We need a powered right hand for adults who have lost a hand at the wrist and carry a titanium implant in each forearm bone. Limb clinics will order it from our catalogue, about 150 a year in this size and side. These people can still turn their forearm, so the hand has to follow the two bones through at least 130°. The implants end in 6 mm abutments, 12 mm of which can be gripped. They sit 21 to 25 mm apart and can be 7° out of parallel. An abutment yields at 17 N m, so in a fall the hand must come off first. It also has to come off on the standard adult electric quick disconnect, 46 mm across with four poles.

It's worn all day without a glove, from -5 to 45 °C, kept dry. I want a 31 N pinch, a 2 kg bottle held upright, and a 10 kg case carried in hooked fingers with the arm hanging. It should also do a key grip. Each finger should stop by itself on an uneven object, the hand should close within half a second, and a grip must hold without draining the battery. A knock on the back of a finger shouldn't break it. Keep it to 580 g with the wrist, 95 mm across the knuckles and 300 mm from implant to fingertip. The wearer's arm pack gives 12 V, 55 W steady and 10 A for an instant, plus two muscle signals, through a four-pole push-pull plug.

This is a premium product, so function and safety come before cost. But we're a small prosthetics workshop: expensive tooling never pays back at this volume, and one technician builds and repairs every hand at a bench.

The designer's answer:

**What a 31 N pinch does to a finger**

Four fingers in 95 mm set the scale. I space the knuckles about 22 mm apart, which makes the palm 85 mm wide and leaves room for a 10 mm motor behind each finger. A motor that small can't press 31 N at a fingertip; I estimate about 10 N. So I split the work. The thumb supplies the pinch force, and the index and middle fingers stand locked against it. That means the finger drives must not run backwards, which also gives a grip that costs no current.

One motor could pull three fingers through balance beams and save two 19 g motors. But a closed finger and an open one differ by 12.4 mm of drive stroke. Over 22 mm that tips a beam by 29°, and a push on one finger moves its neighbours, so none is locked by itself. I give each finger its own motor.

A worm at the knuckle would lock too. With a wheel of 8 mm radius, though, 31 N at 90 mm puts about 350 N on one or two small teeth. An M4 x 0.7 lead screw spreads that over nine threads of a 6.5 mm bronze nut. Its lead angle is 3.6°, well below the friction angle of about 6.6°, so it holds.

The motor with its 16:1 gearhead gives 0.021 N m. At a friction of 0.1 the screw pulls 0.021 / (0.00177 × tan 10.2°) = 66 N, and about 115 N at the 1.5 A limit. Two links carry the pull to a pin 8.8 mm from the knuckle axis. The effective arm is 8.8 mm at mid-stroke and 5.8 mm in the fist, so the peak of 1.0 N m drops by a third there. The stroke takes 12.4 / 0.7 = 17.7 turns, or 0.30 s at 3,560 rpm.

In a pinch the locked finger pulls its screw with an estimated 360 N. A 6 x 12 mm thrust bearing rated at 1,590 N takes that, and a small ball bearing steadies the screw. The screw is hardened 420 steel with ground journals. Wings on the nut run in grooves of the knuckle and keep the links' sideways pull off it.

For the middle joint I use a crossed link from the knuckle instead of a second motor or a cord. It needs no tensioning, and it turns the joint about 1.1 times as far as the knuckle. The last joint is a fixed 17° bend, which saves a hinge.

A knock must fold the finger without driving the screw backwards. Each drive link therefore pulls with the end of a slot and pushes with a spring tongue. A knock snaps the pin past the tongue, the finger folds, and the next grip latches it again.

**The thumb**

The thumb uses the same motor with a stronger 12 mm gearhead, lying inside the thumb. Its screw runs 11 mm above the pivot. At the 3 A limit it pushes about 230 N, so 230 × 11 mm = 2.5 N m at mid-stroke, which is 30 N at a pad 84 mm out. In the pinch the nut stands 17.5° past mid-stroke. The arm grows there by 1/cos², to 2.8 N m and 33 N.

Changing between pinch and key grip needs the thumb to swing across the palm. A sixth motor would do it, but I'm short of mass. The wearer swings it with the other hand, and it clicks into two positions 53° apart.

**A wrist on two bones that move**

A motor rotator would add mass and length to do what the forearm already does. Clamping both bones rigidly would lock the forearm. So the hand turns about the ulna on two 12 x 21 mm ball bearings, and the radius only pushes it round. The radius clamp sits in a spherical joint that floats 2 mm either way, along the arm and toward the ulna, and tilts 8°. That covers parallel implants 21 to 25 mm apart. But the joint sits 9 mm beyond the abutment's tip, so a lean of 7° toward or away from the ulna shifts it another 1.1 mm, which the slot doesn't have at either end of that range. A pin in the ulna clamp meets two stops that allow 150° of travel, and spare holes shorten the range.

**Letting go before the implant does**

A shear pin would protect the implant once and then leave the wearer without a hand. I use a cup held on the wrist housing by four sprung 5 mm balls in hardened seats, which the wearer clicks back on. I estimate that it parts at a bend of 7.5 to 9 N m, a pull of 280 to 340 N or a twist of about 7 N m. For a blow at the knuckles, 9 N m at the parting rim is 9 × 176 / 138 = 11.5 N m at the mouth of the clamp. The bearings then see about 780 N against a static rating of 1,040 N. The cup carries the arm socket and the disconnect's coupling, so no wire inside the wrist crosses the parting.

A parted cup would drop the hand and whatever it carries. So a leash of 3 mm polyamide cord loops through two holes in the cup's wall and runs to a strap above the elbow. It's shorter than the arm pack's cable, which therefore never takes the weight. The cup overlaps the housing by 10 mm and must come right off in a fall, so the clinic ties the leash with at least 20 mm of slack in every pose of the arm. The technician rounds the edges of the holes and threads the cord before the cup goes on. Cord and strap come in the box; the model shows only the holes.

**Making 150 of them**

There are thirteen different nylon shells, and moulds for them would never pay. They are printed in PA12 powder, smoothed and lacquered, since no glove hides them. The thumb's shell and the fingertips carry the 31 N pinch in nylon; from there on the loads run in metal: 7075 for the knuckles, outer finger links, yoke and carrier, 6061 for the knuckle band, wrist housing and cup, and titanium for the implant clamps. Flat parts are laser-cut, with their working holes finished in a jig. The finger pads and thumb tip are NBR, pressed in simple moulds.

Motors, bearings, ball plungers, the disconnect and the arm socket are bought. One board under the back cover drives all five motors. The finger leads turn once behind motors that never move. The thumb's leads cross both of its axes in a slack loop under a ribbed cover.

Each finger is built complete on its knuckle, slides into the band from the front and is held by one M3 screw from behind. The band then goes on the carrier, followed by the board and covers. A gearhead's shaft slides unglued into a flatted socket in the screw, so the technician can unscrew one motor and leave the finger together.

**Check against the brief**

- Mass, 580 g: missed. I estimate about 660 g. The release and the wrist bearings cost much of the excess, and I keep them because they protect the implant. Will you accept that, plus what the second release below adds?
- Width 95 mm, length 300 mm: met, at 85 mm and about 270 mm, which leaves 30 mm for the second release.
- Abutments, spacing and tilt: missed where the closest or widest spacing meets the full 7°. That takes 2 + 1.1 = 3.1 mm of float against 2 mm, so the slot in the housing and keeper plate must grow. The clamps stay about 1 mm apart at the closest spacing and full tilt.
- Forearm turn of 130°: met, 150°.
- Quick disconnect and arm plug: met with bought parts, the first 46 mm across, both with four poles and rated at 10 A.
- Pinch of 31 N: to be tested. It works out at 33 N in the pinch position and 30 N at mid-stroke, but a screw friction of 0.12 instead of 0.1 would bring the 33 N down to 29 N. If it falls short, the screw must sit further than 11 mm from the thumb's pivot.
- 2 kg bottle: to be tested. With 31 N on each side it needs a friction of 20 / 62 = 0.32.
- 10 kg case, arm hanging: missed in a jolt, otherwise to be tested. A third of 100 N at the middle joint pulls a screw with 33 × 42 / 5.8 = 240 N, which it bears. But the load hangs up to about 38 mm off the wrist's axis, where the cup parts at 115 to 140 N, so a jolt can part it. With the forearm level, the same case makes the hand come off. The leash is there to catch hand and case, and how hard it jerks the arm is to be tested. Before anyone wears this hand it needs steeper ball seats, as the plungers already have the reinforced spring. The bearings' rating lets the cup hold only a third more, about 150 to 185 N, and even that is safe in a fall only with the second release below.
- Closing in 0.5 s: met by calculation, 0.36 s at 250°/s. The gearhead's input turns at 57,000 rpm, far above a lasting speed, so its life must be tested. Even a close in 0.5 s needs 34,000 rpm, so a slower, stronger motor with a lower ratio has to be worked out.
- Fingers stopping separately, holding without current, key grip: met. Each finger has its own motor and current limit, the screws lock at 3.6° against 6.6°, and the thumb's second position brings its pad to the side of the index finger. If the power fails in a grip, the thumb is swung aside by hand.
- Knocks: the latches are to be tested. A push that tries to straighten a finger further doesn't fold it: about 40 N on a straight fingertip would bring the side plates alone to yield, and about 85 N reaches the thrust bearing's rating. Leaning on the fingers can exceed both, so thicker side plates and a stronger thrust bearing have to be worked out before release.
- Release below 17 N m: missed for some blows, otherwise to be tested, and set by the plungers' depth. A blow on the wrist itself, or on the first 10 mm of the palm, has so short a lever at the rim that the abutment can pass 17 N m first. A push along the arm that passes inside the rim doesn't part the cup at all. Before anyone wears this hand, the ulna clamp needs a second release that gives way below 17 N m at the abutment itself, wherever the blow lands, and frees the radius too. Its form has to be worked out and tested; it costs mass and length. The model still has the old ball seats, and it lacks this second release.
- Supply: met. Five motors at 0.9 A and the electronics draw 4.6 A, or 55 W; all limits together make 9 A of the 10 A allowed. The plug's other two poles bring the muscle signals to the board.
- -5 to 45 °C: cold grease is to be tested. The joints are open, and a gap shows beside the thumb's cover when the thumb is opposed, so the hand must stay dry.
- Cost: not costed.

design.py (build123d, millimetres) builds the pieces and their assembly, and ends with product, the parts list, where each made piece names the folder of its shop programs. Its other words: bodies: what moves as one, the first standing still; joins: how the copies of a body hold; joints: a tree, each at 0 in the pose drawn; stops: copies that meet at the end of a range; loops: pins that close a linkage; couples: gears, screws, belts and cables; followers: pushed along until they touch; springs: their two ends; order: each copy with the way it comes from, and how far; show: about six seconds of the product at work; stands: false if it is held, hung or bolted down; mounted: what a wall, door or bench holds; limbs: a latch, tab or flap that bends as part of its piece; carries: the load of its use; yearly: how many are made in a year; spec: the ratings, loads, sizes and flows of such a product; drives: what moves each axis; tools: tool points with their payload; harnesses: wires and cables with their ends, holds and runs, cut to length. Part 1 of 4:

FILE: design.py
"""Prosthetic right hand: four fingers and a thumb on lead screws, and a wrist that the forearm bones turn.

The hand's frame: X along the hand from its base, Y toward the thumb, Z out of its back.
A digit's frame: x along it from its hinge, y along the hinge, z out of its back; bending turns x toward -z.
"""

import math
from bisect import bisect
from collections import namedtuple
from functools import cache
from itertools import accumulate

from build123d import *


# A hole from `at` along `way`: drilled, reamed, tapped, flat-bottomed, or a bored seat; a blind one has room for the tool's tip.
Bore = namedtuple("Bore", "at way d depth kind blind", defaults=("drill", False))
AHEAD, BACK, LEFT, RIGHT, UP, DOWN = (1, 0, 0), (-1, 0, 0), (0, 1, 0), (0, -1, 0), (0, 0, 1), (0, 0, -1)
FINE_PITCH = 0.5
PITCH = {2: 0.4, 2.5: 0.45, 3: 0.5, 4: 0.7, 5.5: FINE_PITCH, 8: 1.25, 9: FINE_PITCH, 10: FINE_PITCH, 12.5: FINE_PITCH}
CLEAR = {2: 2.4, 2.5: 2.9, 3: 3.4, 4: 4.5}  # ISO 273 medium
RUNNING, SLIP = 0.05, 0.04  # play of a dowel in its reamed eye; what a turned shaft is under its H7 bore
LEAD_IN, GLUE_GAP, PIN_TIGHT, UNDERCUT_R = 0.3, 0.1, 0.02, 0.5

WRIST_HEIGHT, WRIST_ROLL = 52.8, 32
Finger = namedtuple("Finger", "name at fan roll inner outer lean bend")
FINGERS = [
    Finger("index", (104, 42, 6), 5, -5.5, 42, 50, -3.5, 27),
    Finger("middle", (106, 20, 12), 6.5, -1, 42, 50, 0, 37),
    Finger("ring", (105, -2.5, 11), 1, 3.5, 42, 46, 0, 34),
    Finger("little", (102, -24, 5), -1.5, 8, 35, 38, 2, 31),
]
FINGER_RANGE, PAYLOAD = 90, 2

# Finger linkage
ANCHOR = (6, 3.5)  # the crossed link's fixed pin, from the knuckle axis
HEEL = (4, -5)  # its pin in the outer link, from the middle joint
CRANK = (6.2, -6.2)  # the drive pin, from the knuckle axis
CROSSED_LENGTH = {42: 40.3, 35: 33.5}  # by inner length
CROSSED_THICK, CROSSED_EYE, SLOT_WIDE = 2.5, 2.5, 3
PIVOT_D, PIN_D = 3, 2
BUSH_D, BUSH_LONG, BUSH_TIGHT = 4.5, 3.9, 0.02
HINGE_HALF = 5  # half width of a knuckle and of an outer link's head
PLATE_Y, PLATE_THICK, PLATE_EYE, CRANK_EYE = 5.15, 1, 3.6, 2.9
PIVOT_HALF, PIVOT_HEAD_D, PIVOT_HEAD = 7.3, 4.2, 1
EAR_R, NOTCH_R, INNER_GAP, EAR_BOSS = 4.9, 10.9, 5.4, (6.8, 9)  # the boss round a middle joint's pin: its diameter, and the half width over it

# Knuckle and its drive
FACE, BOSS_TOP, BOSS_EDGE_R, FLARE_LONG, FLARE, SLOT_FLOOR = -10.5, 10.3, 3, 4, 0.9, 2.9
BOSS_NOSE, SLOT_TAIL = (2.3, 2.4, 7.1), (0, 6.5)  # centre and radius; how far back and how low the slot runs on in the crown
DRIVE_Z, SHANK_D, SHOULDER_X, SHOULDER_D = -7.3, 14, -29.5, 5
CHANNEL_HALF, CHANNEL_TOP, CHANNEL_END, SKIRT_END, SKIRT_LOW = 4.2, -3.45, -28.4, -9.4, -10.5
GROOVE_HALF, GROOVE_HIGH, GROOVE_R, GROOVE_FRONT, GATE_Y, GATE_WIDE = 5.4, 3, 3, -10.4, 4.6, 2.5  # the nut's wings run in the grooves, and enter them by the gate
LUG_LONG, LUG_HALF, LUG_HIGH = 4, 1.6, 0.75
THRUST_BEARING, THUMB_THRUST_BEARING, THRUST_WASHER, TAIL_BEARING = (6, 12, 4.5), (4, 9, 4), 1.2, (6, 12, 3)  # F6-12M, F4-9M; MR126
BUFFER, THUMB_BUFFER, BUFFER_ROOM = (9, 1.5), (4, 1.5), 1.3  # O-rings that preload the thrust bearings and cushion the homing
Ring = namedtuple("Ring", "thread nose head flats")
FINGER_RING, THUMB_RING = Ring(12.5, BUFFER[0], 13.8, 13), Ring(10, 6.5, 12.8, 11)
RING_LONG, RING_NOSE, RING_HEAD, RING_RELIEF, RING_MOUTH = 3, 0.9, 1.2, (0.8, 1.1), (6, 0.7)  # the relief: what it takes off the diameter, and its width
KNUCKLE_SCREW_Z, SEAT_THREAD, SEAT_CORE, SEAT_LEAD_IN = 4, 3.6, 4.4, 0.15
SCREW_D, SCREW_TIP, SCREW_FLANGE, THUMB_SCREW_FLANGE, SCREW_RELIEF = 4, -8.3, (9, 1.2), (5.5, 1), (3, 1.8)  # M4 lead screws
NUT_X, NUT_Z, NUT_HALF, WING_FRONT, WING_HALF, TRUNNION_D = (-4.5, 2), (-2.9, 3.8), 3, -2.9, 5.2, 2.5
DRIVE_LINK, DRIVE_LINK_THICK, DRIVE_LINK_Y, DRIVE_LINK_EYE, FOLD_TRAVEL, FOLD_PLAY = 16, 1, 3.1, 2.6, 12, 0.2
LATCH_THICK, LATCH_NOSE_R, LATCH_LIFT, LATCH_SLIT, LINK_RAIL, LINK_BRIDGE = (1.3, 0.8), 0.7, 0.45, 0.7, 1, 2  # the latch is a tongue, thicker at its root
MOTOR_D, THUMB_GEARHEAD_D, FINGER_MOTOR_LONG, THUMB_MOTOR_LONG, NOSE_D, NOSE_LONG = 10, 12, 40, 43, 5.5, 3
SHAFT_D, SHAFT_FLAT, SHAFT_LONG, SHAFT_ENGAGED, SOCKET_DEEP = 2, 0.75, 6.7, 2.7, 3.2
TAIL_BEARING_Z = RING_LONG + BUFFER_ROOM  # along a drive, from the face that its motor ring seats on
FLANGE_Z, THUMB_FLANGE_Z = TAIL_BEARING_Z + TAIL_BEARING[2], RING_LONG + RING_NOSE + THUMB_THRUST_BEARING[2]
SHOULDER_Z, SOCKET_Z = FLANGE_Z + SCREW_FLANGE[1] + THRUST_BEARING[2], SHAFT_LONG - SHAFT_ENGAGED - RING_HEAD
SHANK_END = SHOULDER_X - SHOULDER_Z

# Outer finger piece
SPRING_WIRE, SPRING_R, SPRING_PITCH, SPRING_WOUND, SPRING_LEGS, SPRING_START, SPRING_PRELOAD = 0.5, 2.75, 0.53, 9 * 360 + 19, (6.4, 10.5), 52, 150
TIP_LONG, TIP_BEND, CREASE = 19, 17, (0.7, 0.35)  # the crease of the fixed joint: wide and deep
PAD_SEAT, PAD_RISE, PAD_FLAT, PAD_FLAT_TURN = (3, 0, -2.6), 19, 17.2, 20  # the pad runs round the tip, where a flat faces the opposed thumb
HEAD_R, HEAD_END, HEEL_R, SPRING_GAP = 4.2, 9.5, 2.6, 5.4
HOLLOW = (-4.9, 4.9, -4.3, 4.4, 3.6)  # the section of the room between the two cross pins
TANG_HALF, TANG_Z, FIRST_PIN, LAST_PIN = 2.5, (-1.9, 2.3), 12, 17  # the last pin is measured from the tip
TANG_FILLET, TANG_BLEND, TANG_MOUTH = 1.5, 2.1, 1  # the radii at the tang's root, beside it and under it, and the flare of the shell's socket that clears them

# Knuckle band
BAND_BACK, DECK_TOP, DECK_THICK = 84, -10.5, 2
HUMP_Z, HUMP_R, VALLEY_R, VALLEY_ANGLE = 5.2, 7.1, 6, 40
BAND_FEET = [(-27.5, DECK_TOP + 6, 6), (44.5, DECK_TOP + 6, 6)]
SCOOP_R, SCOOP_SLOPE, SCOOP_DEEP, BAND_EDGE_R, BAND_BLEND = 5, 52, 7.5, 1.2, 4.2
BAND_POCKET, BAND_POCKET_X = [(-10.5, 0.6, 3.2), (28.5, 0.6, 3.2), (33.5, 12, 3.2), (19, 14.5, 5), (-3, 13.5, 5), (-15.5, 9.5, 3.2)], 87.5

# Palm: (x, y0, y1, z0, z1, fullness above, below, and above on the little finger's side, height of the widest line)
PALM = [(0, -25, 25, -25, 24.5, 2, 0), (8, -25.5, 27, -25.5, 24.5, 2.1, -0.5), (19, -28.5, 41.5, -29.2, 24.8, (3, 2.6), -2), (45, -32, 47, -31, 25, (3.4, 2.6, 2.7), -2),
        (68, -33.5, 49.5, -25.5, 24.3, (3.4, 3, 2.5), -2), (84, -34, 51, -19.5, 21.3, (2.75, 4, 2.5), -2), (91, -34, 51, -16.5, 21, (2.75, 4.5, 2.5), -2)]
WALL, SEAM, CUFF_END, BACK_SPLIT, PALM_SPLIT, THUMB_SPLIT = 1.4, 0.2, 13, 7, -17, 43
SIDE_PAD_AT, SIDE_PAD_TURN, SIDE_PAD = (60, -31.5, -7.5), (-3, 4), (36, 10, 1.5)

# Thumb
SWING_AT, SWING_POSE, SWING_RANGE = (46, 22, -21), 32, 53
THUMB_OFFSET, THUMB_POSE, THUMB_RANGE = 5, 30, (-51, 9)
THUMB_ARM, THUMB_NUT, THUMB_TRUNNION_D = 11, (6, 7.6, 9), 3.5  # the screw's height over the pivot; the nut's length, width and height
SLIDER_D, SLIDER_FLATS, SLIDER_FLANGE, SLIDER_LONG = 8, 5.5, 0.6, 3.3
TAIL_D, TAIL_BUSH_FLANGE, TAIL_BUSH_LONG = 2.5, (6.8, 0.8), 3.8
THUMB = [(-17, -11.6, 11.6, -8, 20.3, (3, 5), 7), (4, -11.9, 11.9, -8.5, 20.3, (3, 6), 7), (18, -11.6, 11.6, -3, 20, (3, 3.2), 8), (32, -11, 11, -0.5, 19.5, 2.6, 9),
         (50, -11, 11, -1, 19.3, 2.6, 9), (64, -11.4, 11.4, -2.9, 18.4, (3.4, 2.6), 8), (78, -10.4, 10.4, -7, 12.4, (3, 2.5), 3)]
THUMB_BUTT, THUMB_WALL, THUMB_ENTRY = (8, "flat"), 1.3, 2.7
THUMB_TIP_AT, THUMB_TIP_BEND = (71.5, 0, 4.5), 26
THUMB_PAD_AT, THUMB_PAD_SLANT, THUMB_PAD_ROLL = (15, 0, -3), 42, 11  # the middle of its flat pad, which lies parallel to the fingers' flats in a pinch
THUMB_PAD_ENDS = [(-6, 9), (6, 6)]  # where the flat runs out, and with what radius
THUMB_TIP = [(0, -9.8, 9.8, -9.2, 9.2, 2.5, 0), (6, -9.7, 9.7, -9, 8.7, 2.5, 0), (24, -9.3, 9.3, -8.4, 8.6, 2.3, 1)]
THUMB_TIP_END, NAIL = (8, "dome"), (8, 6, 0.4)  # where the nail begins, its half width, and how deep it lies
PEG, PEG_RISE = (12, 10.5, 9, 3.4, 14.5), 1.8  # wide and high at its root, wide and high at its end, long
THENAR = [(-11, 3.5, 17), (25, 4, 13)]  # the arcs of its two ends: along the swing axis, off it, radius
THENAR_WALL, THENAR_RIBS, THENAR_SLOT_R, THENAR_SLOT_HALF, THENAR_RIM, THENAR_SHUTTER, THENAR_GAP = 1.6, 11, 24.6, 12.4, 7.8, 12.8, 0.7
SOLE_X, SOLE_Z, SOLE_GAP, LINER = 7.5, -1.2, 0.4, 0.9  # the thumb's flat underside; the wall of the floor under it and of its well
YOKE_HALF, YOKE_EAR, YOKE_NECK, YOKE_HEAD, SWING_D, SWING_END, SWING_FLATS = 7.25, 6.2, 4, 13, 6, 27.3, 4.2
YOKE_SCREW_X, YOKE_FORK, PRONG_HALF, PRONG_R = 10.8, 8.5, 5.5, (6.4, 15.6)
SWING_BUSH_D, SWING_BUSH_TIGHT, BRACKET_X = 9, 0.03, (13.4, 26.9)
SWING_FILLET, SWING_BUSH_MOUTH = 1, 0.9  # the fillets at the roots of the yoke's shaft and ears, and the chamfer of the bush that clears the shaft's
DETENT_R, DETENT_ANGLE, DETENT_SEAT, DETENT_THICK, STOP_PIN_R, STOP_PIN_DEEP, HORN_R = 10.5, 154, 4.4, 3, 6.8, 5.6, 1.3
DETENT_BALL, DETENT_DEEP, DETENT_SPRING = 5, 12.7, (0.95, 4.9, 8.5)  # the spring's wire, diameter and coils
HOUSING_X, HOUSING_TOP, HOUSING_HALF, HOUSING_EDGE_R = (-13.7, 18.5), 17.5, 7, 2
HOUSING_STEP, GUIDE_HALF, GUIDE_END = 12, 4.4, -11.7  # behind the step the housing is a narrow frame that guides the nut
THUMB_SCREWS, THUMB_THREAD, THUMB_SCREW_GRIP = [(15.3, HOUSING_HALF, 3), (-11.5, GUIDE_HALF, 0.5)], 4, 1.6
THUMB_NECK_SCREW, THUMB_NECK_SEAT, THUMB_RIB, THUMB_RIB_Y = (65.8, 2.2), 4, (-3, 22, -8, 4), 8.5
LEAD_EYE_Y, LEAD_EYE_PLACES, LEAD_EYE, LEADS_D = 9.4, [(7, 8.2, 180), (-4.6, 3, 110)], (2.4, 3.2), 2.9
MAGNET, MAGNET_AT, REED, REED_AT = (3, 4), (2.8, 14.3, -6.6), (2.7, 10), (44, 2.6)  # they tell that the thumb is opposed
WELL = [(7, 10), (25, 7.5), (30, -1.5), (61, -1.5), (61, 28), (65, 28), (80.5, 36), (80.5, 41), (83.8, 41), (83.8, 60), (7, 60)]
WELL_ROOF, WELL_SLIDE, WELL_SCREWS, WELL_BOSS, WELL_HOLE, PALM_GAP, FENCE_ENDS = -7.4, 4.6, [(57, 1.5), (64.5, 31)], 2, (50.5, 11.5, 5), (24, 78, 30), (10, 28)

# Carrier, board and covers
WRIST_PLATE_X, WRIST_PLATE_THICK, PILOT_D = 3.5, 3, 12
DECK_X, DECK_LOW, RIB_LOW = WRIST_PLATE_X + WRIST_PLATE_THICK, DECK_TOP - DECK_THICK, -18.5
DECK = [(DECK_X, -17), (30, -20, 4), (86, -24, 3.3), (86, 41, 3.3), (63.2, 32, 4), (53.2, 9, -6), (37, 6, -3), (28, 7.5, 3), (DECK_X, 10.5)]
RIBS = [(DECK_X, -13), (72, -11.8, 1.2), (17.5, -7.5, -3), (17.6, -6.5, -3), (77, -2.2, 1.2), (17.5, 2, -3), (13, 7.5, 1.5), (DECK_X, 9)]
DECK_WINDOWS = [(35.5, 72, -22, -15), (19, 40, -9.8, -4.2), (47, 63, -9.8, -4.2)]
FOOT_Z, FOOT_SCREWS, FOOT_PIN = -14.5, (-9, 5), -2
BAND_FIX_X, BAND_SCREWS, BAND_PINS, KNUCKLE_GRIP = 87, (-7, 9, 29.5), (2.5, 20), 6.5
SPUR_SCREWS, SPUR_ROOTS, SPUR_R, SPUR_HIGH = [(69, -7), (68.5, 25.2)], (-5, 20.5), 3, 6  # two spurs behind the band carry its second row of screws
LOW_RIB_END, LOW_RIB_HIGH = 88, 2.8  # the ribs run on under the band
POST_HIGH, BOARD_THICK, BOARD_X, BOARD_Y = 24, 1, (26, 80), (-20, 35.5)  # the sockets' tails stand 2 under the board, and 1.4 or more off the drives
SOCKET_X, SOCKET_Y, THUMB_SOCKET, SUPPLY_SOCKET, SENSOR_SOCKET = 34, (23.5, 12, 0, -12), (59, 24.2), (66, 4.5), (49.5, 32.2)
MOTOR_LEADS, SUPPLY_LEADS = ("W", "V", "U", "GND", "+5V", "HU", "HV", "HW"), ("+12V", "GND", "EMG_OPEN", "EMG_CLOSE")
INLET_POLES = (1, 1, 1, 1, 2, 2, 2, 2, 3, 4)  # four contacts of 3 A share each pole of the supply
POSTS, STANDOFF, STUD, STANDOFF_THREAD = [(16.5, 3.5), (76, -12.3), (77, 29)], 4, 3, 3.2
BOARD_Z = DECK_TOP + POST_HIGH
PALM_SCREWS = [(30, -18), (78, -20), (83, 38)]
PALM_SEAT, COVER_FLOOR = DECK_LOW - 1.6, 1
CUFF_FLANGE, CUFF_BORE, CUFF_SCREW_R, CUFF_SCREWS, PEGS, PEG_D = 1.5, 46, 20.2, (30, 150, 270), [(-30.2, 3.5), (47.4, 4.5)], 2.4
BUTTON_AT, BUTTON_D, BUTTON_SEAT, BUTTON_TOP, SWITCH_HIGH, KEY_GAP = (58, 15), 8, 22.2, 25.3, 2.5, 0.4  # PTS810

# Wrist
PLUG_D, PLUG_END, COUPLING_D, COUPLING_END, PLUG_SCREW_R, PLUG_SCREWS = 35, -14, 46, -18, 13, (90, 210, 330)  # adult electric quick disconnect
SPIGOT_D, CUP_SCREW_R, CUP_SCREWS = 43, 18, (50, 106, -106, -50)  # the back of its coupling
CUP_D, CUP_CHAMFER = 54, 2.5
CUP_BORE, CUP_END, CUP_MOUTH, CUP_TAB, CUP_TAB_D, CUP_WINDOW = 49.4, -33, (51, 1.4), 3.6, 8, 46.8  # the mouth is a cone: its diameter and length
PLUNGER, PLUNGER_BALL, PLUNGER_STROKE, PLUNGER_X, PLUNGER_GAP, PLUNGERS = (8, 16), 5, 1.5, -28.4, 0.5, (45, 135, 225, 315)
RELEASE_SEAT, RELEASE_CONE, RELEASE_DRAW = (5, 2.6), 4, 0.15  # each seat lies a little ahead of its ball, which so draws the cup onto the housing's rim
RELEASE_HEAD, RELEASE_RAMP, RELEASE_BED = (6, 0.5), (5.3, 0.2), (6.4, 8, 3.1)  # a seat's head, the ball's ramp on it, and its flat bed in the cup: wide, long, and the radius of its run-outs
SPOKE_WIDE, SPOKE_TAPER, RIM_THICK, RIM_BORE, WEB, BAY_R, HUB_BORE = 10, 1.2, 1.4, 46, 1, 3.1, 11
ULNA, RADIUS, STEM_D, STEM_DEEP = (-12, 0), (11, 0), 6, 12  # implant abutments
BALL_JOINT, BALL_JOINT_RING, RADIUS_TILT, FLOAT = (6, 10, 6), (14, 4), 8, 2  # GE 6 C to ISO 12240-1: its ball's bore, diameter and width, and its outer ring
WRIST_BEARING, WRIST_STACK, LIP, SEAT_WALL = (12, 21, 5), 18, 1, 1.5  # 6801
CIRCLIP_GROOVE, CIRCLIP_THICK, SPINDLE_TIP, SPINDLE_HOLLOW = (11.5, 1.1), 1, 1, (9, 16.5)  # DIN 471
KEEPER_THICK, KEEPER_SCREWS, SCREW_LOBE, WAIST = 2, [(0.4, 5.3), (0.4, -5.3)], 2.7, (-0.9, 5.2)  # the waist between the seats: its place and radius
CLAMP_D, CLAMP_END, CLAMP_SLIT, CLAMP_SLIT_Z, CLAMP_SCREW, STOP_PIN_Z = 17, -17.2, 1.5, -7.2, (5.3, 2.5, -13), -4.7
WRIST_RANGE, STOP_R, STOP_SLEEVE, STOP_STEP = (-30, 120), 13.3, (6, 5), 24
ARM_SOCKET_X, ARM_SOCKET_R, ARM_SOCKET_D, ARM_SOCKET_THREAD = -26.9, 26.4, 9, 3  # M9 x 0.5 panel socket
LEASH_X, LEASH_HOLE_D, LEASH_ANGLES = -27, 3.5, (173, 187)  # the leash's 3 mm cord loops through two holes, between two spokes of the housing
RIM_X, SPIGOT_X, SPOKE_X, FLANGE_X = COUPLING_END - SEAM, COUPLING_END - 1, PLUNGER_X + SPOKE_WIDE / 2, CUP_END - RIM_THICK
STACK_X = CUP_END - 2.5 - WRIST_STACK
STOP_ANGLE = (WRIST_RANGE[1] - WRIST_RANGE[0]) / 2 + math.degrees(math.asin((PIVOT_D + STOP_SLEEVE[0]) / 2 / STOP_R))


def side(y):
    """The sketch plane (x, z) at that y; it faces -y."""
    return Plane.XZ.offset(-y)


def across(x):
    """The sketch plane (y, z) at that x."""
    return Plane.YZ.offset(x)


def level(z):
    return Plane.XY.offset(z)


def polar(r, degrees, about=(0, 0)):
    return about[0] + r * math.cos(math.radians(degrees)), about[1] + r * math.sin(math.radians(degrees))


def outline(discs, plane=Plane.XY, grow=0):
    """The sketch that a taut band makes anticlockwise round discs (x, y, r); it passes a negative radius on its other side, and a point is a corner."""
    discs = [(d[0], d[1], d[2] + grow if len(d) > 2 else 0) for d in discs]
    normals = [math.degrees(math.atan2(b[1] - a[1], b[0] - a[0]) - math.acos((a[2] - b[2]) / math.dist(a[:2], b[:2]))) for a, b in zip(discs, discs[1:] + discs[:1])]
    edges = []
    for k, (x, y, r) in enumerate(discs):
        came, goes, after = normals[k - 1], normals[k], discs[(k + 1) % len(discs)]
        turn = (goes - came) % 360 if r > 0 else -((came - goes) % 360)
        if r and 1e-6 < abs(turn) < 359.999:
            edges.append(Edge.make_three_point_arc(*(polar(r, came + turn * t, (x, y)) for t in (0, 0.5, 1))))
        edges.append(Edge.make_line(polar(r, goes, (x, y)), polar(after[2], goes, after)))
    return plane * Face(Wire(edges))


def oblong(x0, x1, y0, y1, r=0, plane=Plane.XY):
    """A rectangular sketch with corners of radius r."""
    return outline([(x0 + r, y0 + r, r), (x1 - r, y0 + r, r), (x1 - r, y1 - r, r), (x0 + r, y1 - r, r)], plane)


def disc(d, at=(0, 0), plane=Plane.XY):
    return plane * Pos(*at) * Face(Wire.make_circle(d / 2))


def half_section(points):
    """The sketch of a turned piece about z, from (diameter, z)."""
    return outline([(d / 2, z) for d, z in points], Plane.XZ)


def pilot(bore):
    """Diameter and depth of the drill that goes before a tap or reamer."""
    if bore.kind == "tap":
        return round(bore.d - PITCH[bore.d], 2), bore.depth + 2.5 * PITCH[bore.d] * bore.blind
    return round(bore.d - 0.2, 1), bore.depth + 0.6 * bore.blind


def has_lead_in(bore):
    """Seats of bushes, bearings and spigots have one; pins bring their own."""
    return bore.kind in ("ream", "seat") and bore.d >= BUSH_D


def holes(bores):
    """Cuts these holes in the part that is being built."""
    for bore in bores:
        mouth = Plane(bore.at, z_dir=bore.way)
        extrude(disc(bore.d, plane=mouth), bore.depth, dir=bore.way, mode=Mode.SUBTRACT)
        if has_lead_in(bore):
            revolve(mouth.location * half_section([(0, 0), (bore.d + 2 * LEAD_IN, 0), (bore.d - 0.2, LEAD_IN + 0.1), (0, LEAD_IN + 0.1)]), Axis(bore.at, bore.way), mode=Mode.SUBTRACT)
        if bore.blind and bore.kind in ("tap", "ream"):
            extrude(disc(pilot(bore)[0], plane=mouth), pilot(bore)[1], dir=bore.way, mode=Mode.SUBTRACT)


def ring(x, y0, y1, z0, z1, n, mid):
    """The outline across X at x: y0 to y1 wide at height mid, z0 to z1 high. n, above toward y1, below, and above toward y0: 2 an ellipse, 3 full, 6 nearly square."""
    y, half, edges = (y0 + y1) / 2, (y1 - y0) / 2, []
    for high, powers in ((z1 - mid, n[::2]), (z0 - mid, (n[1], n[1]))):
        turns = [(k * math.pi / 400, 2 / powers[k > 200]) for k in range(401)]
        rise = [abs(math.sin(t)) ** e if 0 < k < 400 else 0 for k, (t, e) in enumerate(turns)]
        fine = [Vector(x, y + half * math.copysign(abs(math.cos(t)) ** e, math.cos(t)), mid + high * r) for (t, e), r in zip(turns, rise)]
        run = [0, *accumulate((b - a).length for a, b in zip(fine, fine[1:]))]
        spots = [(bisect(run, s := run[-1] * k / 12) - 1, s) for k in range(1, 12)]
        points = [fine[0], *(fine[i] + (fine[i + 1] - fine[i]) * ((s - run[i]) / (run[i + 1] - run[i])) for i, s in spots), fine[-1]]
        ways = [Vector(0, 0, way * high).normalized() * (run[-1] / 12) for way in (1, -1)]
        edges.append(Edge.make_spline(points, ways, parameters=list(range(13)), scale=False))
    return Wire(edges)


def rounded(row, depth, how):
    """Rows that close an end over depth: a "dome", or "flat" with an edge of that radius."""
    x, y0, y1, z0, z1, n, mid = row
    y, out = (y0 + y1) / 2, []
    for f in (0.12, 0.2, 0.3, 0.4, 0.5, 0.6, 0.7, 0.8, 0.87, 0.93, 0.97, 0.99, 1):
        k, edge = (f, 0) if how == "dome" else (1, abs(depth) * (1 - f))
        out.append((x + depth * (1 - math.sqrt(1 - f * f)), y + (y0 - y) * k + edge, y + (y1 - y) * k - edge, mid + (z0 - mid) * k + edge, mid + (z1 - mid) * k - edge, n, mid))
    return out


def even(rows):
    """Rows at even steps, on curves that pass through the given ones and never overshoot them: a loft through uneven sections bulges."""
    flat = [(*r[:5], *(3 * (r[5] if isinstance(r[5], tuple) else (r[5],)))[:3], r[6]) for r in rows]
    steps = [math.hypot(b[0] - a[0], max(abs(v - u) for u, v in zip(a[1:5], b[1:5]))) for a, b in zip(flat, flat[1:])]
    rates = [[(v - u) / h for u, v in zip(a, b)] for a, b, h in zip(flat, flat[1:], steps)]
    slopes = [rates[0], *([2 * p * q / (p + q) if p * q > 0 else 0 for p, q in zip(a, b)] for a, b in zip(rates, rates[1:])), rates[-1]]
    out, count = [], min(max(round(sum(steps) / 15), 20), 40)
    for i in range(count):
        s, k = i * sum(steps) / (count - 1), 0
        while k < len(steps) - 1 and s > steps[k]:
            s, k = s - steps[k], k + 1
        t, h = s / steps[k], steps[k]
        r = [(1 + 2 * t) * (1 - t) ** 2 * a + t * (1 - t) ** 2 * h * p + t * t * (3 - 2 * t) * b + t * t * (t - 1) * h * q for a, b, p, q in zip(flat[k], flat[k + 1], slopes[k], slopes[k + 1])]
        out.append((*r[:5], r[5:8], r[8]))
    return out


def skin(rows, wall=0.0, start=None, end=None):
    """The sketches to loft for a smooth body along X through rows (x, y0, y1, z0, z1, n, mid).
    start, end: (depth, "dome" or "flat") closes that end. With wall: the room inside, which runs 1 past an open end."""
    if wall:
        slope = lambda k, i: (rows[min(k + 1, len(rows) - 1)][i] - rows[max(k - 1, 0)][i]) / (rows[min(k + 1, len(rows) - 1)][0] - rows[max(k - 1, 0)][0])
        rows = [(r[0], *(r[i] + wall * math.hypot(1, slope(k, i)) * (1 if i % 2 else -1) for i in range(1, 5)), *r[5:]) for k, r in enumerate(rows)]
    for way, how in ((1, start), (-1, end)):
        first, rest = (rows[0], rows[1:]) if way > 0 else (rows[-1], rows[-2::-1])
        first = (first[0] + way * (wall if how else -bool(wall)), *first[1:])
        rows = ((rounded(first, way * max(how[0] - wall, 1), how[1]) if how else [first]) + rest)[::way]
    return [Face(ring(*row)) for row in even(rows)]


# Frames
ALONG = Rot(0, 90, 0)  # lays a turned piece's z along x
FLAT = Rot(90, 0, 0)  # stands a sheet piece in the digit's plane; its thickness runs toward -y
HAND = Pos(0, 0, WRIST_HEIGHT) * Rot(0, 0, -90) * Rot(WRIST_ROLL, 0, 0)
YOKE = Pos(*SWING_AT) * Rot(-90 - SWING_POSE, 0, 0)
THUMB_ROOT = YOKE * Pos(0, 0, THUMB_OFFSET) * Rot(0, -THUMB_POSE, 0)
LEAD_EYES = [Pos(x, LEAD_EYE_Y, z) * Rot(0, turn, 0) for x, z, turn in LEAD_EYE_PLACES]
THUMB_OPEN, THUMB_MIDWAY, THUMB_CLOSED = (Pos(0, 0, THUMB_OFFSET) * Rot(0, bend - THUMB_POSE, 0) for bend in (THUMB_RANGE[0], sum(THUMB_RANGE) / 2, THUMB_RANGE[1]))  # in the yoke's frame
THUMB_NUT_FRAME = THUMB_ROOT * Pos(THUMB_ARM * math.tan(math.radians(sum(THUMB_RANGE) / 2)), 0, THUMB_ARM)
THUMB_END, THUMB_PAD = Pos(*THUMB_TIP_AT) * Rot(0, THUMB_TIP_BEND, 0), Pos(*THUMB_PAD_AT) * Rot(0, -THUMB_PAD_SLANT, 0) * Rot(-THUMB_PAD_ROLL, 0, 0)


def spot(frame, x=0, y=0, z=0):
    return tuple((frame * Pos(x, y, z)).position)


def heading(frame, way):
    return tuple((frame * Pos(*way)).position - frame.position)


def facing(at, way):
    """The place of a screw or pin at that point, with its z along way."""
    return Plane(at, z_dir=way).location


def bent(point, degrees):
    """A point (x, z) of a digit after it has bent so far."""
    c, s = math.cos(math.radians(degrees)), math.sin(math.radians(degrees))
    return point[0] * c + point[1] * s, point[1] * c - point[0] * s


def slope_to(a, b):
    return math.degrees(math.atan2(a[1] - b[1], b[0] - a[0]))


def heel_pin(f):
    """Where the crossed link meets the outer link, in the knuckle's frame."""
    joint, link = bent((f.inner, 0), f.bend), CROSSED_LENGTH[f.inner]
    span = math.dist(ANCHOR, joint)
    x, z = bent((link, 0), slope_to(ANCHOR, joint) + math.degrees(math.acos((link**2 + span**2 - math.hypot(*HEEL) ** 2) / (2 * link * span))))
    return ANCHOR[0] + x, ANCHOR[1] + z


def nut_place(bend):
    x, z = bent(CRANK, bend)
    return x - math.sqrt(DRIVE_LINK**2 - (z - DRIVE_Z) ** 2)


def knuckle_frame(f):
    return Pos(*f.at) * Rot(0, 0, f.fan) * Rot(f.roll, 0, 0)


def inner_frame(f):
    return knuckle_frame(f) * Rot(0, f.bend, 0)


def outer_frame(f):
    return inner_frame(f) * Pos(f.inner, 0, 0) * Rot(0, slope_to(bent((f.inner, 0), f.bend), heel_pin(f)) - slope_to((0, 0), HEEL) - f.bend, 0)


def tip_frame(f):
    return Rot(0, 0, f.lean) * Pos(f.outer - TIP_LONG, 0, -0.3) * Rot(0, TIP_BEND, 0)


def crossed_frame(f):
    return knuckle_frame(f) * Pos(ANCHOR[0], 0, ANCHOR[1]) * Rot(0, slope_to(ANCHOR, heel_pin(f)), 0)


def nut_frame(f):
    return knuckle_frame(f) * Pos(nut_place(f.bend), 0, DRIVE_Z)


def drive_link_frame(f):
    return nut_frame(f) * Rot(0, slope_to((nut_place(f.bend), DRIVE_Z), bent(CRANK, f.bend)), 0)


# Finger shells
def plate_outline(length):
    return [(0, 0, PLATE_EYE), (*CRANK, CRANK_EYE), (17, -10.2, -8), (length - 9, -22.2, -20), (length, 0, PLATE_EYE), (length - 9, 22.2, -20), (9, 22.2, -20)]


def inner_shell(length):
    rows = [(-7, -8.9, 8.9, -10.3, 6.2, (2.8, 6), -1), (7, -8.8, 8.8, -10.3, 7.1, (2.8, 6), -1), (20, -7.9, 7.9, -8.4, 7.4, (2.7, 3.4), -1),
            (length - 6, -8.7, 8.7, -7.8, 7.7, (2.8, 3), -1), (length + 7, -8.6, 8.6, -7.4, 7.2, (3, 3), -1)]
    with BuildPart() as shell:
        loft(skin(rows))
        extrude(outline([(0, 0, EAR_R), (CRANK[0], CRANK[1] - 1.5, 4), (length - 12, -11.5), (length - 7, -6, -1.2), (length, 0, EAR_R), (length - 4.5, 6.4, -1.6), (length - 6.8, 9.5), (7, 9.5)], side(0)),
                10, both=True, mode=Mode.INTERSECT)
        extrude(disc(EAR_BOSS[0], (length, 0), side(0)), EAR_BOSS[1], both=True)
        extrude(oblong(-INNER_GAP, INNER_GAP, -6.2, 6, 2.8, across(-8)), length + 16, mode=Mode.SUBTRACT)
        # Forks round the knuckle and the outer piece
        extrude(outline([(-12, -13), (13, -13), (10, -3, 3), (0, 0, NOTCH_R), (-12, 10)], side(0)), INNER_GAP, both=True, mode=Mode.SUBTRACT)
        extrude(outline([(11, -8.5), (19, -6), (11, -3)], side(0)), CHANNEL_HALF + 0.3, both=True, mode=Mode.SUBTRACT)  # room for the drive links of a knocked finger
        extrude(oblong(length - 6.5, length + 10, -INNER_GAP, INNER_GAP, 3), 12, mode=Mode.SUBTRACT)
        extrude(oblong(length - 11, length + 10, -INNER_GAP, INNER_GAP, 1), -12, mode=Mode.SUBTRACT)
        extrude(outline(plate_outline(length), side(0), 0.2), PLATE_Y + PLATE_THICK + 0.05, both=True, mode=Mode.SUBTRACT)  # beds of the side plates
        for x, z in ((0, 0), (length, 0), CRANK):
            extrude(disc(PIVOT_D + 0.3, (x, z), side(0)), 10, both=True, mode=Mode.SUBTRACT)
            holes([Bore((x, way * PIVOT_HALF, z), (0, way, 0), PIVOT_HEAD_D + 0.5, 3) for way in (1, -1)])
    return shell.part


def make_inner_finger_shell():
    return inner_shell(FINGERS[0].inner)


def make_little_inner_finger_shell():
    return inner_shell(FINGERS[3].inner)


def crease_row(f, deep=0.0):
    return f.outer - TIP_LONG - CREASE[0], deep - 6.2, 6.2 - deep, deep - 6.1, 5.4 - deep, (2.5, 2.5, 2.5), -0.2


def outer_skin(f):
    length = f.outer
    rows = [(-4, -6.3, 6.3, -6, 6.1, 2.8, 0.3), (8, -7, 7, -6.6, 6.7, 2.6, 0.3), (length - 22, -6.4, 6.4, -5.8, 6, 2.5, 0.2), crease_row(f),
            (length - 16, -5.8, 5.8, -6.8, 4.2, 2.5, -1), (length, -5.8, 5.8, -9.3, 1, 2.5, -4.1)]
    return [Rot(0, 0, f.lean) * sketch for sketch in skin(rows, end=(5, "dome"))]


PAD_BED = Pos(*PAD_SEAT) * Rot(0, -PAD_RISE, 0)


def pad_room(f, gap):
    """The side view of what the pad takes of a fingertip."""
    return tip_frame(f) * PAD_BED * outline([(-2 * gap, gap), (3 - 2 * gap, -10), (25, -10), (25, gap)], side(0))


def cross_pins(length):
    return [(x, sum(TANG_Z) / 2) for x in (FIRST_PIN, length - LAST_PIN)]


def tang_socket(x, flare=0.0):
    half = TANG_HALF + GLUE_GAP + flare
    return oblong(-half, half, TANG_Z[0] - GLUE_GAP - flare, TANG_Z[1] + GLUE_GAP, 0, across(x))


def outer_shell(f):
    length = f.outer
    with BuildPart() as shell:
        loft(outer_skin(f))
        floor = crease_row(f, CREASE[1])
        extrude(Rot(0, 0, f.lean) * Face(disc(20, plane=across(floor[0])).outer_wire(), [ring(*floor)]), CREASE[0] / 2, both=True, mode=Mode.SUBTRACT)
        for way in (1, -1):  # room for the inner piece's ears
            extrude(outline([(-8, -9), (9, -9), (0, 0, EAR_R + 0.6), (-1, 9), (-8, 9)], side(way * (HINGE_HALF - 0.4))), 5, dir=(0, way, 0), mode=Mode.SUBTRACT)
        extrude(outline([(-6, -9), (HEAD_END + 0.2, -9), (HEAD_END + 0.2, 2.7), (0, 0, HEAD_R + 0.2), (-6, HEAD_R + 0.2)], side(0)), HINGE_HALF + 0.15, both=True, mode=Mode.SUBTRACT)
        extrude(oblong(-8, -2, -8, 8), 9, mode=Mode.SUBTRACT)
        extrude(oblong(-8, 0.5, -SPRING_GAP / 2, SPRING_GAP / 2, 1.5), 9, mode=Mode.SUBTRACT)  # between the two horns
        extrude(tang_socket(0), length - LAST_PIN + 2.5, mode=Mode.SUBTRACT)
        loft([tang_socket(HEAD_END, TANG_MOUTH), tang_socket(HEAD_END + TANG_FILLET)], ruled=True, mode=Mode.SUBTRACT)
        extrude(Rot(0, 0, f.lean) * oblong(*HOLLOW, across(FIRST_PIN + 2.5)), length - LAST_PIN - FIRST_PIN - 6, mode=Mode.SUBTRACT)
        extrude(pad_room(f, 0.05), 10, both=True, mode=Mode.SUBTRACT)
        for at in cross_pins(length):
            extrude(disc(PIN_D + 0.3, at, side(0)), 10, both=True, mode=Mode.SUBTRACT)
    return shell.part


def make_index_outer_finger_shell():
    return outer_shell(FINGERS[0])


def make_middle_outer_finger_shell():
    return outer_shell(FINGERS[1])


def make_ring_outer_finger_shell():
    return outer_shell(FINGERS[2])


def make_little_outer_finger_shell():
    return outer_shell(FINGERS[3])


def make_finger_pad():
    """It lies with its bed on z = 0."""
    f = FINGERS[1]
    to_bed = (tip_frame(f) * PAD_BED).inverse()
    with BuildPart() as pad:
        loft([to_bed * sketch for sketch in outer_skin(f)])
        extrude(to_bed * pad_room(f, 0), 10, both=True, mode=Mode.INTERSECT)
        extrude(PAD_BED.inverse() * Rot(0, PAD_FLAT_TURN, 0) * disc(40, plane=across(PAD_FLAT)), 10, mode=Mode.SUBTRACT)
    return pad.part


# Knuckles
KNUCKLE_HOLES = [
    Bore((0, HINGE_HALF, 0), RIGHT, BUSH_D, 2 * HINGE_HALF, "ream"),
    Bore((ANCHOR[0], HINGE_HALF, ANCHOR[1]), RIGHT, PIN_D, 2 * HINGE_HALF, "ream"),
    Bore((FACE, 0, KNUCKLE_SCREW_Z), AHEAD, 3, 6.3, "tap", True),
]
KNUCKLE_SHANK = [(0, SHANK_END), (SHANK_D - SLIP - 1, SHANK_END), (SHANK_D - SLIP, SHANK_END + 0.5), (SHANK_D - SLIP, FACE), (0, FACE)]
HOME_X, GROOVE_TOP, GATE_X = nut_place(0) + NUT_X[1], DRIVE_Z + GROOVE_HIGH / 2, CHANNEL_END + GATE_WIDE / 2
DRIVE = Pos(SHANK_END, 0, DRIVE_Z) * ALONG  # on a screw's axis, at the face that its motor ring seats on; z points away from the motor
THUMB_DRIVE = Pos(HOUSING_X[1], 0, THUMB_ARM) * Rot(0, -90, 0)


def motor_seat(frame, thread_d, seat_d, deep):
    """Cuts the thread for a motor ring, and the bearing seat behind it."""
    core = thread_d - FINE_PITCH
    section = [(0, 0), (thread_d, 0), (thread_d, SEAT_THREAD), (core, SEAT_THREAD), (core, SEAT_CORE), (seat_d, SEAT_CORE + SEAT_LEAD_IN), (seat_d, deep), (0, deep)]
    revolve(frame * half_section(section), Axis(frame), mode=Mode.SUBTRACT)


def knuckle_blank():
    with BuildPart() as knuckle:
        extrude(outline([(FACE, BOSS_NOSE[1] - BOSS_NOSE[2]), BOSS_NOSE, (FACE, BOSS_TOP)], side(0)), HINGE_HALF, both=True)
        crown = [e for e in knuckle.edges() if abs(e.center().Y) > HINGE_HALF - 0.01 and e.center().X > FACE + 0.01]
        fillet(crown, BOSS_EDGE_R)
        extrude(oblong(FACE, 12, -6, CHANNEL_TOP, 0, side(0)), HINGE_HALF, both=True, mode=Mode.SUBTRACT)
        extrude(oblong(FACE, SKIRT_END, SKIRT_LOW, 0, 0, side(0)), HINGE_HALF, both=True)
        extrude(oblong(HOME_X, HOME_X + LUG_LONG, -LUG_HALF, LUG_HALF, 0, level(CHANNEL_TOP)), -LUG_HIGH)  # the nut homes on this lug with the finger straight
        # The root flares into the band
        loft([outline([(-HINGE_HALF + 0.2, 0), (HINGE_HALF - 0.2, 0), (HINGE_HALF - r + grow, top - r, r), (r - HINGE_HALF - grow, top - r, r)], across(x))
              for x, grow, top, r in ((FACE, FLARE, BOSS_TOP + 0.5, 5), (FACE + FLARE_LONG, -0.2, BOSS_TOP - 0.6, BOSS_EDGE_R))], ruled=True)
        revolve(Pos(0, 0, DRIVE_Z) * ALONG * half_section(KNUCKLE_SHANK), Axis((0, 0, DRIVE_Z), AHEAD))
    return knuckle.part


def make_knuckle():
    blank = knuckle_blank()
    with BuildPart() as knuckle:
        add(blank)
        motor_seat(DRIVE, FINGER_RING.thread, THRUST_BEARING[1], SHOULDER_Z)
        holes([Bore((SHOULDER_X, 0, DRIVE_Z), AHEAD, SHOULDER_D, CHANNEL_END - SHOULDER_X)])
        extrude(oblong(CHANNEL_END, HOME_X, -CHANNEL_HALF, CHANNEL_HALF, 1.6, level(CHANNEL_TOP)), -SHANK_D, mode=Mode.SUBTRACT)  # the nut's channel
        extrude(oblong(CHANNEL_END, GROOVE_FRONT, -GROOVE_HALF, GROOVE_HALF, GROOVE_R, level(GROOVE_TOP)), -GROOVE_HIGH, mode=Mode.SUBTRACT)
        extrude(outline([(GATE_X, way * GATE_Y, GATE_WIDE / 2) for way in (-1, 1)], level(GROOVE_TOP)), -SHANK_D, mode=Mode.SUBTRACT)
        extrude(oblong(SLOT_FLOOR, 12, -6, 12, 0, side(0)), SLOT_WIDE / 2, both=True, mode=Mode.SUBTRACT)
        extrude(oblong(-SLOT_WIDE / 2, SLOT_WIDE / 2, SLOT_TAIL[1], 14, 1.3, across(SLOT_TAIL[0])), SLOT_FLOOR - SLOT_TAIL[0], mode=Mode.SUBTRACT)
        holes(KNUCKLE_HOLES)
    return knuckle.part


def on_face(f, x, y):
    """Seen from above, a point x ahead of the band's face and y beside that knuckle."""
    return spot(Pos(*f.at) * Rot(0, 0, f.fan), FACE + x, y)[:2]


def band_outline():
    """From the front: a hump over each knuckle, and a valley between each two."""
    humps = [spot(knuckle_frame(f), FACE, 0, HUMP_Z)[1:] for f in FINGERS]
    discs = [*BAND_FEET, (*humps[0], HUMP_R)]
    for a, b in zip(humps, humps[1:]):
        up, reach = 90 - slope_to(b, a), HUMP_R + VALLEY_R + 0.1
        discs += [(*polar(reach, up + VALLEY_ANGLE, a), -VALLEY_R), (*polar(reach, up - VALLEY_ANGLE, b), -VALLEY_R), (*b, HUMP_R)]
    return discs


def scoops():
    """Between two knuckles the band's brow is scooped out: a point of each scoop's axis, and its direction."""
    for a, b in zip(FINGERS, FINGERS[1:]):
        between = Pos(*((p + q) / 2 for p, q in zip(a.at, b.at))) * Rot(math.degrees(math.atan2(a.at[2] - b.at[2], a.at[1] - b.at[1])) / 2, 0, 0)
        yield spot(between, FACE, 0, BOSS_TOP - 2 - SCOOP_DEEP + SCOOP_R / math.cos(math.radians(SCOOP_SLOPE))), heading(between * Rot(0, SCOOP_SLOPE, 0), AHEAD)


def along_finger(f, x, z, way, *size):
    return Bore(spot(knuckle_frame(f), x, 0, z), heading(knuckle_frame(f), way), *size)


BAND_SEATS = [along_finger(f, FACE, DRIVE_Z, BACK, SHANK_D, 14, "ream") for f in FINGERS]
BAND_SCREW_HOLES = [along_finger(f, FACE, KNUCKLE_SCREW_Z, BACK, CLEAR[3], 13) for f in FINGERS]
BAND_SPOT_FACES = [along_finger(f, FACE - KNUCKLE_GRIP - 6, KNUCKLE_SCREW_Z, AHEAD, 6, 6, "flat", True) for f in FINGERS]
BAND_SCREW_PLACES = [*((BAND_FIX_X, y) for y in BAND_SCREWS), SPUR_SCREWS[0]]
BAND_FOOT_HOLES = [*(Bore((*at, DECK_TOP), UP, 2.5, 5, "tap", True) for at in BAND_SCREW_PLACES[:-1]), Bore((*SPUR_SCREWS[0], DECK_TOP), UP, 2.5, SPUR_HIGH, "tap"),
                   Bore((*SPUR_SCREWS[1], DECK_TOP), UP, CLEAR[2.5], SPUR_HIGH), *(Bore((BAND_FIX_X, y, DECK_TOP), UP, PIN_D, 4, "ream", True) for y in BAND_PINS)]
BAND_POCKET_FLOOR = Plane(Pos(BAND_POCKET_X, 0, 0) * Rot(0, 0, FINGERS[2].fan) * across(0).location)  # square to the ring finger's seat
BAND_PEG_HOLES = [Bore((BAND_BACK - SEAM, *at), tuple(BAND_POCKET_FLOOR.z_dir), PEG_D + 0.3, 3.2, "flat", True) for at in PEGS]


def band_plan():
    """From above: a seat square to each finger, and a blended step between each two."""
    row = FINGERS[::-1]
    front = [on_face(row[0], 0, -14)]
    for a, b in zip(row, row[1:]):
        r = math.copysign(BAND_BLEND, on_face(a, 0, 11)[0] - on_face(b, 0, -11)[0])
        front += [(*on_face(a, -r, 7.3), r), (*on_face(b, r, -7.3), -r)]
    front.append(on_face(row[-1], 0, 14))
    return [(BAND_BACK - 1, front[0][1]), *front, (BAND_BACK - 1, front[-1][1])]


def spurs():
    """From above: the two spurs, blended into the band's back."""
    discs = []
    for at, y in zip(SPUR_SCREWS[::-1], SPUR_ROOTS[::-1]):
        near, far = ((BAND_BACK - BAND_BLEND, y + way * (SPUR_R + 1 + BAND_BLEND), -BAND_BLEND) for way in (1, -1))
        discs += [near, (*at, SPUR_R), far]
    first, last = discs[0][1] + 1, discs[-1][1] - 1
    return [(BAND_BACK + 1, first), (BAND_BACK, first), *discs, (BAND_BACK, last), (BAND_BACK + 1, last)]


def band_blank():
    with BuildPart() as band:
        extrude(outline(band_outline(), across(BAND_BACK)), 15)
        extrude(outline(band_plan(), level(-30)), 60, mode=Mode.INTERSECT)
        walls = [face for face in band.faces() if abs(face.normal_at().X) < 0.01]
        rim = [e for e in band.edges() if e.bounding_box().min.X > BAND_BACK + 1 and sum(any(e.is_same(own) for own in wall.edges()) for wall in walls) == 1]
        fillet(rim, BAND_EDGE_R)
        extrude(outline(spurs(), level(DECK_TOP)), SPUR_HIGH)
    return band.part


def make_knuckle_band():
    blank = band_blank()
    with BuildPart() as band:
        add(blank)
        for at, way in scoops():
            extrude(outline([(0, 0, SCOOP_R), (0, 10, SCOOP_R)], Plane(at, Vector(AHEAD).cross(Vector(way)), way)), 20, both=True, mode=Mode.SUBTRACT)
        extrude(outline(BAND_POCKET, BAND_POCKET_FLOOR), -5, mode=Mode.SUBTRACT)
        holes(BAND_SEATS + BAND_SCREW_HOLES + BAND_SPOT_FACES + BAND_FOOT_HOLES + BAND_PEG_HOLES)
    return band.part


# Finger links
def turned(section, bores=()):
    """A piece turned about z from (diameter, z)."""
    with BuildPart() as piece:
        revolve(half_section(section), Axis.Z)
        holes(bores)
    return piece.part


def sleeve(bore, d, long, edge=0.0):
    """The section of a bush with a lead-in at both ends."""
    return [(bore, 0), (d - 2 * edge, 0), (d, edge), (d, long - edge), (d - 2 * edge, long), (bore, long)] if edge else [(bore, 0), (d, 0), (d, long), (bore, long)]


def flat_piece(discs, thick, bores=(), windows=()):
    with BuildPart() as piece:
        extrude(outline(discs), thick)
        for window in windows:
            extrude(window, thick, mode=Mode.SUBTRACT)
        holes(bores)
    return piece.part


def plate_holes(length):
    return [Bore((*at, PLATE_THICK), DOWN, PIVOT_D, PLATE_THICK, "ream") for at in ((0, 0), (length, 0), CRANK)]

def side_plate(length):
    return flat_piece(plate_outline(length), PLATE_THICK, plate_holes(length))


def make_finger_side_plate():
    return side_plate(FINGERS[0].inner)


def make_little_finger_side_plate():
    return side_plate(FINGERS[3].inner)


def crossed_holes(length):
    return [Bore((x, 0, CROSSED_THICK), DOWN, PIN_D + RUNNING, CROSSED_THICK, "ream") for x in (0, CROSSED_LENGTH[length])]


def crossed_link(length):
    span, half, blend = CROSSED_LENGTH[length], 1.4, 5
    waist = [(4.2, -half - blend, -blend), (span - 4.2, -half - blend, -blend)]
    return flat_piece([(0, 0, CROSSED_EYE), *waist, (span, 0, CROSSED_EYE), *((x, -y, r) for x, y, r in waist[::-1])], CROSSED_THICK, crossed_holes(length))


def make_crossed_link():
    return crossed_link(FINGERS[0].inner)


def make_little_crossed_link():
    return crossed_link(FINGERS[3].inner)


def outer_link_holes(length):
    return [Bore((x, y, z), RIGHT, d, 2 * y, "ream") for (x, z), y, d in (((0, 0), HINGE_HALF, BUSH_D), (HEEL, HINGE_HALF, PIN_D), *((at, TANG_HALF, PIN_D) for at in cross_pins(length)))]


FORK_END, SPRING_FLOOR = 7.2, -3.2


def outer_link(length):
    end, blend = length - LAST_PIN + 2.2, (HEAD_END + TANG_BLEND / 2, TANG_Z[0] - TANG_BLEND, -TANG_BLEND)
    with BuildPart() as link:
        extrude(outline([(0, 0, HEAD_R), (*HEEL, HEEL_R), blend, (end - 1, TANG_Z[0] + 1, 1), (end - 1, TANG_Z[1] - 1, 1), (HEAD_END, TANG_Z[1])], side(0)), HINGE_HALF, both=True)
        for beside in ((TANG_HALF, 10), (-10, -TANG_HALF)):  # the tang
            extrude(oblong(HEAD_END, length, *beside, TANG_FILLET), 10, both=True, mode=Mode.SUBTRACT)
        extrude(oblong(-9, FORK_END + 1, -SLOT_WIDE / 2, SLOT_WIDE / 2, 1.3), 10, both=True, mode=Mode.SUBTRACT)
        extrude(oblong(-9, FORK_END + 1, -SPRING_GAP / 2, SPRING_GAP / 2, 1.3, level(SPRING_FLOOR)), 10, mode=Mode.SUBTRACT)
        holes(outer_link_holes(length))
    return link.part


def make_outer_finger_link():
    return outer_link(FINGERS[0].outer)


def make_ring_outer_finger_link():
    return outer_link(FINGERS[2].outer)


def make_little_outer_finger_link():
    return outer_link(FINGERS[3].outer)


PIVOT_BUSH = sleeve(PIVOT_D + RUNNING, BUSH_D + BUSH_TIGHT, BUSH_LONG, LEAD_IN)  # its bore closes a little as it is pressed in
PIVOT_SHANK = PIVOT_D - 0.02
PIVOT_PIN = [(0, -PIVOT_HEAD), (PIVOT_HEAD_D - 0.8, -PIVOT_HEAD), (PIVOT_HEAD_D, 0.4 - PIVOT_HEAD), (PIVOT_HEAD_D, 0), (PIVOT_SHANK, 0),
             (PIVOT_SHANK, 2 * PIVOT_HALF - 0.4), (PIVOT_SHANK - 0.2, 2 * PIVOT_HALF), (0, 2 * PIVOT_HALF)]
PIVOT_THREAD = Bore((0, 0, 2 * PIVOT_HALF), DOWN, 2, 4.6, "tap", True)


def make_pivot_bush():
    return turned(PIVOT_BUSH)


def make_pivot_pin():
    return turned(PIVOT_PIN, [PIVOT_THREAD])


def spring_path():
    """Coils about z that begin on +x, with a straight leg at each end."""
    high = SPRING_PITCH * SPRING_WOUND / 360
    coils = Edge.make_helix(SPRING_PITCH, high, SPRING_R, center=(0, 0, -high / 2))
    return Edge.make_line(coils @ 0 - (0, SPRING_LEGS[0]), coils @ 0), coils, Edge.make_line(coils @ 1, coils @ 1 + polar(SPRING_LEGS[1], SPRING_WOUND + 90))


def make_return_spring():
    path = spring_path()
    with BuildPart() as spring:
        sweep(disc(SPRING_WIRE, plane=Plane(path[0] @ 0, z_dir=path[0] % 0)), Wire(path))
    return spring.part


# Drives
def shaft_flat(play=0.0, plane=Plane.XY):
    """The sketch of a gearhead's shaft, with its flat toward +x."""
    r, x = (SHAFT_D + play) / 2, SHAFT_FLAT + play / 2
    y = math.sqrt(r * r - x * x)
    return plane * Face(Wire([Edge.make_three_point_arc((x, y), (-r, 0), (x, -y)), Edge.make_line((x, -y), (x, y))]))


SOCKET_PLAY = 0.04
SOCKET_PILOT = Bore(((SHAFT_FLAT - SHAFT_D / 2) / 2, 0, SOCKET_Z), UP, SHAFT_D / 2 + SHAFT_FLAT, SOCKET_DEEP, "flat", True)  # the largest circle in the shaft's section
CHIP_HOLE = Bore((0, THRUST_BEARING[0] / 2, SOCKET_Z + SOCKET_DEEP + 0.1), RIGHT, 2.2, THRUST_BEARING[0])  # the socket ends in it, and so do the broach's chips
SCREW_END, THUMB_SCREW_END = SCREW_TIP - SHANK_END, HOUSING_X[1] - GUIDE_END - BUFFER_ROOM - TAIL_BUSH_FLANGE[1]
RELIEF_Z, THUMB_RELIEF_Z, TAIL_END = SHOULDER_Z - THRUST_WASHER, THUMB_FLANGE_Z + THUMB_SCREW_FLANGE[1], THUMB_SCREW_END + TAIL_BUSH_LONG


def screw_section(flange, flange_z, end, journal=(), collar=(), tail=()):
    """The socket's stub, any journal, the flange that bears on the thrust bearing, any collar for that bearing, the thread, and any tail."""
    d, thick = flange
    section = [(0, SOCKET_Z), (SCREW_D - 0.4, SOCKET_Z), (SCREW_D, SOCKET_Z + 0.2), *journal]
    section += [(section[-1][0], flange_z), (d, flange_z), (d, flange_z + thick), *collar]
    section += [(SCREW_D, section[-1][1]), (SCREW_D, end - 0.3), (SCREW_D - 0.6, end), *tail]
    return [*section, (0, section[-1][1])]


JOURNAL_D, JOURNAL_Z = THRUST_BEARING[0], TAIL_BEARING_Z
LEAD_SCREW = screw_section(SCREW_FLANGE, FLANGE_Z, SCREW_END, [(SCREW_D, JOURNAL_Z), (JOURNAL_D - 0.4, JOURNAL_Z), (JOURNAL_D, JOURNAL_Z + 0.2)],
                           [(JOURNAL_D, FLANGE_Z + SCREW_FLANGE[1]), (JOURNAL_D, RELIEF_Z - 0.2), (JOURNAL_D - 0.4, RELIEF_Z)])
THUMB_LEAD_SCREW = screw_section(THUMB_SCREW_FLANGE, THUMB_FLANGE_Z, THUMB_SCREW_END,
                                 tail=[(TAIL_D - SLIP, THUMB_SCREW_END), (TAIL_D - SLIP, TAIL_END - LEAD_IN), (TAIL_D - SLIP - 2 * LEAD_IN, TAIL_END)])


def undercut(d, wide, z):
    """Cuts a groove with round corners down to that diameter, from a shoulder at z."""
    floor = [(d / 2 + UNDERCUT_R, at, UNDERCUT_R) for at in (z + wide - UNDERCUT_R, z + UNDERCUT_R)]
    revolve(outline([(d / 2 + 1, z), (d / 2 + 1, z + wide), *floor], Plane.XZ), Axis.Z, mode=Mode.SUBTRACT)


def lead_screw(section, relief_z):
    """The gearhead's shaft slides in its flatted socket, and finds the flat before the motor's thread catches."""
    mouth = SHAFT_D + 2 * LEAD_IN
    with BuildPart() as screw:
        revolve(half_section(section), Axis.Z)
        undercut(*SCREW_RELIEF, relief_z)
        extrude(shaft_flat(SOCKET_PLAY, level(SOCKET_Z)), SOCKET_DEEP, mode=Mode.SUBTRACT)
        holes([CHIP_HOLE])
        revolve(half_section([(0, SOCKET_Z), (mouth, SOCKET_Z), (0, SOCKET_Z + mouth / 2)]), Axis.Z, mode=Mode.SUBTRACT)
    return screw.part


def make_lead_screw():
    return lead_screw(LEAD_SCREW, RELIEF_Z)


def make_thumb_lead_screw():
    return lead_screw(THUMB_LEAD_SCREW, THUMB_RELIEF_Z)


NUT_THREAD = Bore((NUT_X[0], 0, 0), AHEAD, SCREW_D, NUT_X[1] - NUT_X[0], "tap")


def make_drive_nut():
    """Its wings pass the links' sideways pull to the knuckle, and keep it off the screw."""
    wing = (GROOVE_HIGH - RUNNING) / 2
    with BuildPart() as nut:
        extrude(oblong(*NUT_X, *NUT_Z, 0, side(0)), NUT_HALF, both=True)
        extrude(oblong(NUT_X[0], WING_FRONT, -wing, wing, 0, side(0)), WING_HALF, both=True)
        extrude(disc(TRUNNION_D - RUNNING, plane=side(0)), CHANNEL_HALF - RUNNING, both=True)
        holes([NUT_THREAD])
    return nut.part


DRIVE_LINK_HOLES = [Bore((0, 0, DRIVE_LINK_THICK), DOWN, TRUNNION_D, DRIVE_LINK_THICK, "ream")]
FOLD_END, FOLD_HALF = DRIVE_LINK - FOLD_PLAY / 2, (PIVOT_D + FOLD_PLAY) / 2
LATCH_DROP = PIVOT_D + LATCH_NOSE_R - FOLD_HALF - LATCH_LIFT
LATCH_ROOT, LATCH_NOSE = FOLD_END - FOLD_TRAVEL, (DRIVE_LINK - math.sqrt((PIVOT_D / 2 + LATCH_NOSE_R) ** 2 - LATCH_DROP**2), -LATCH_DROP)
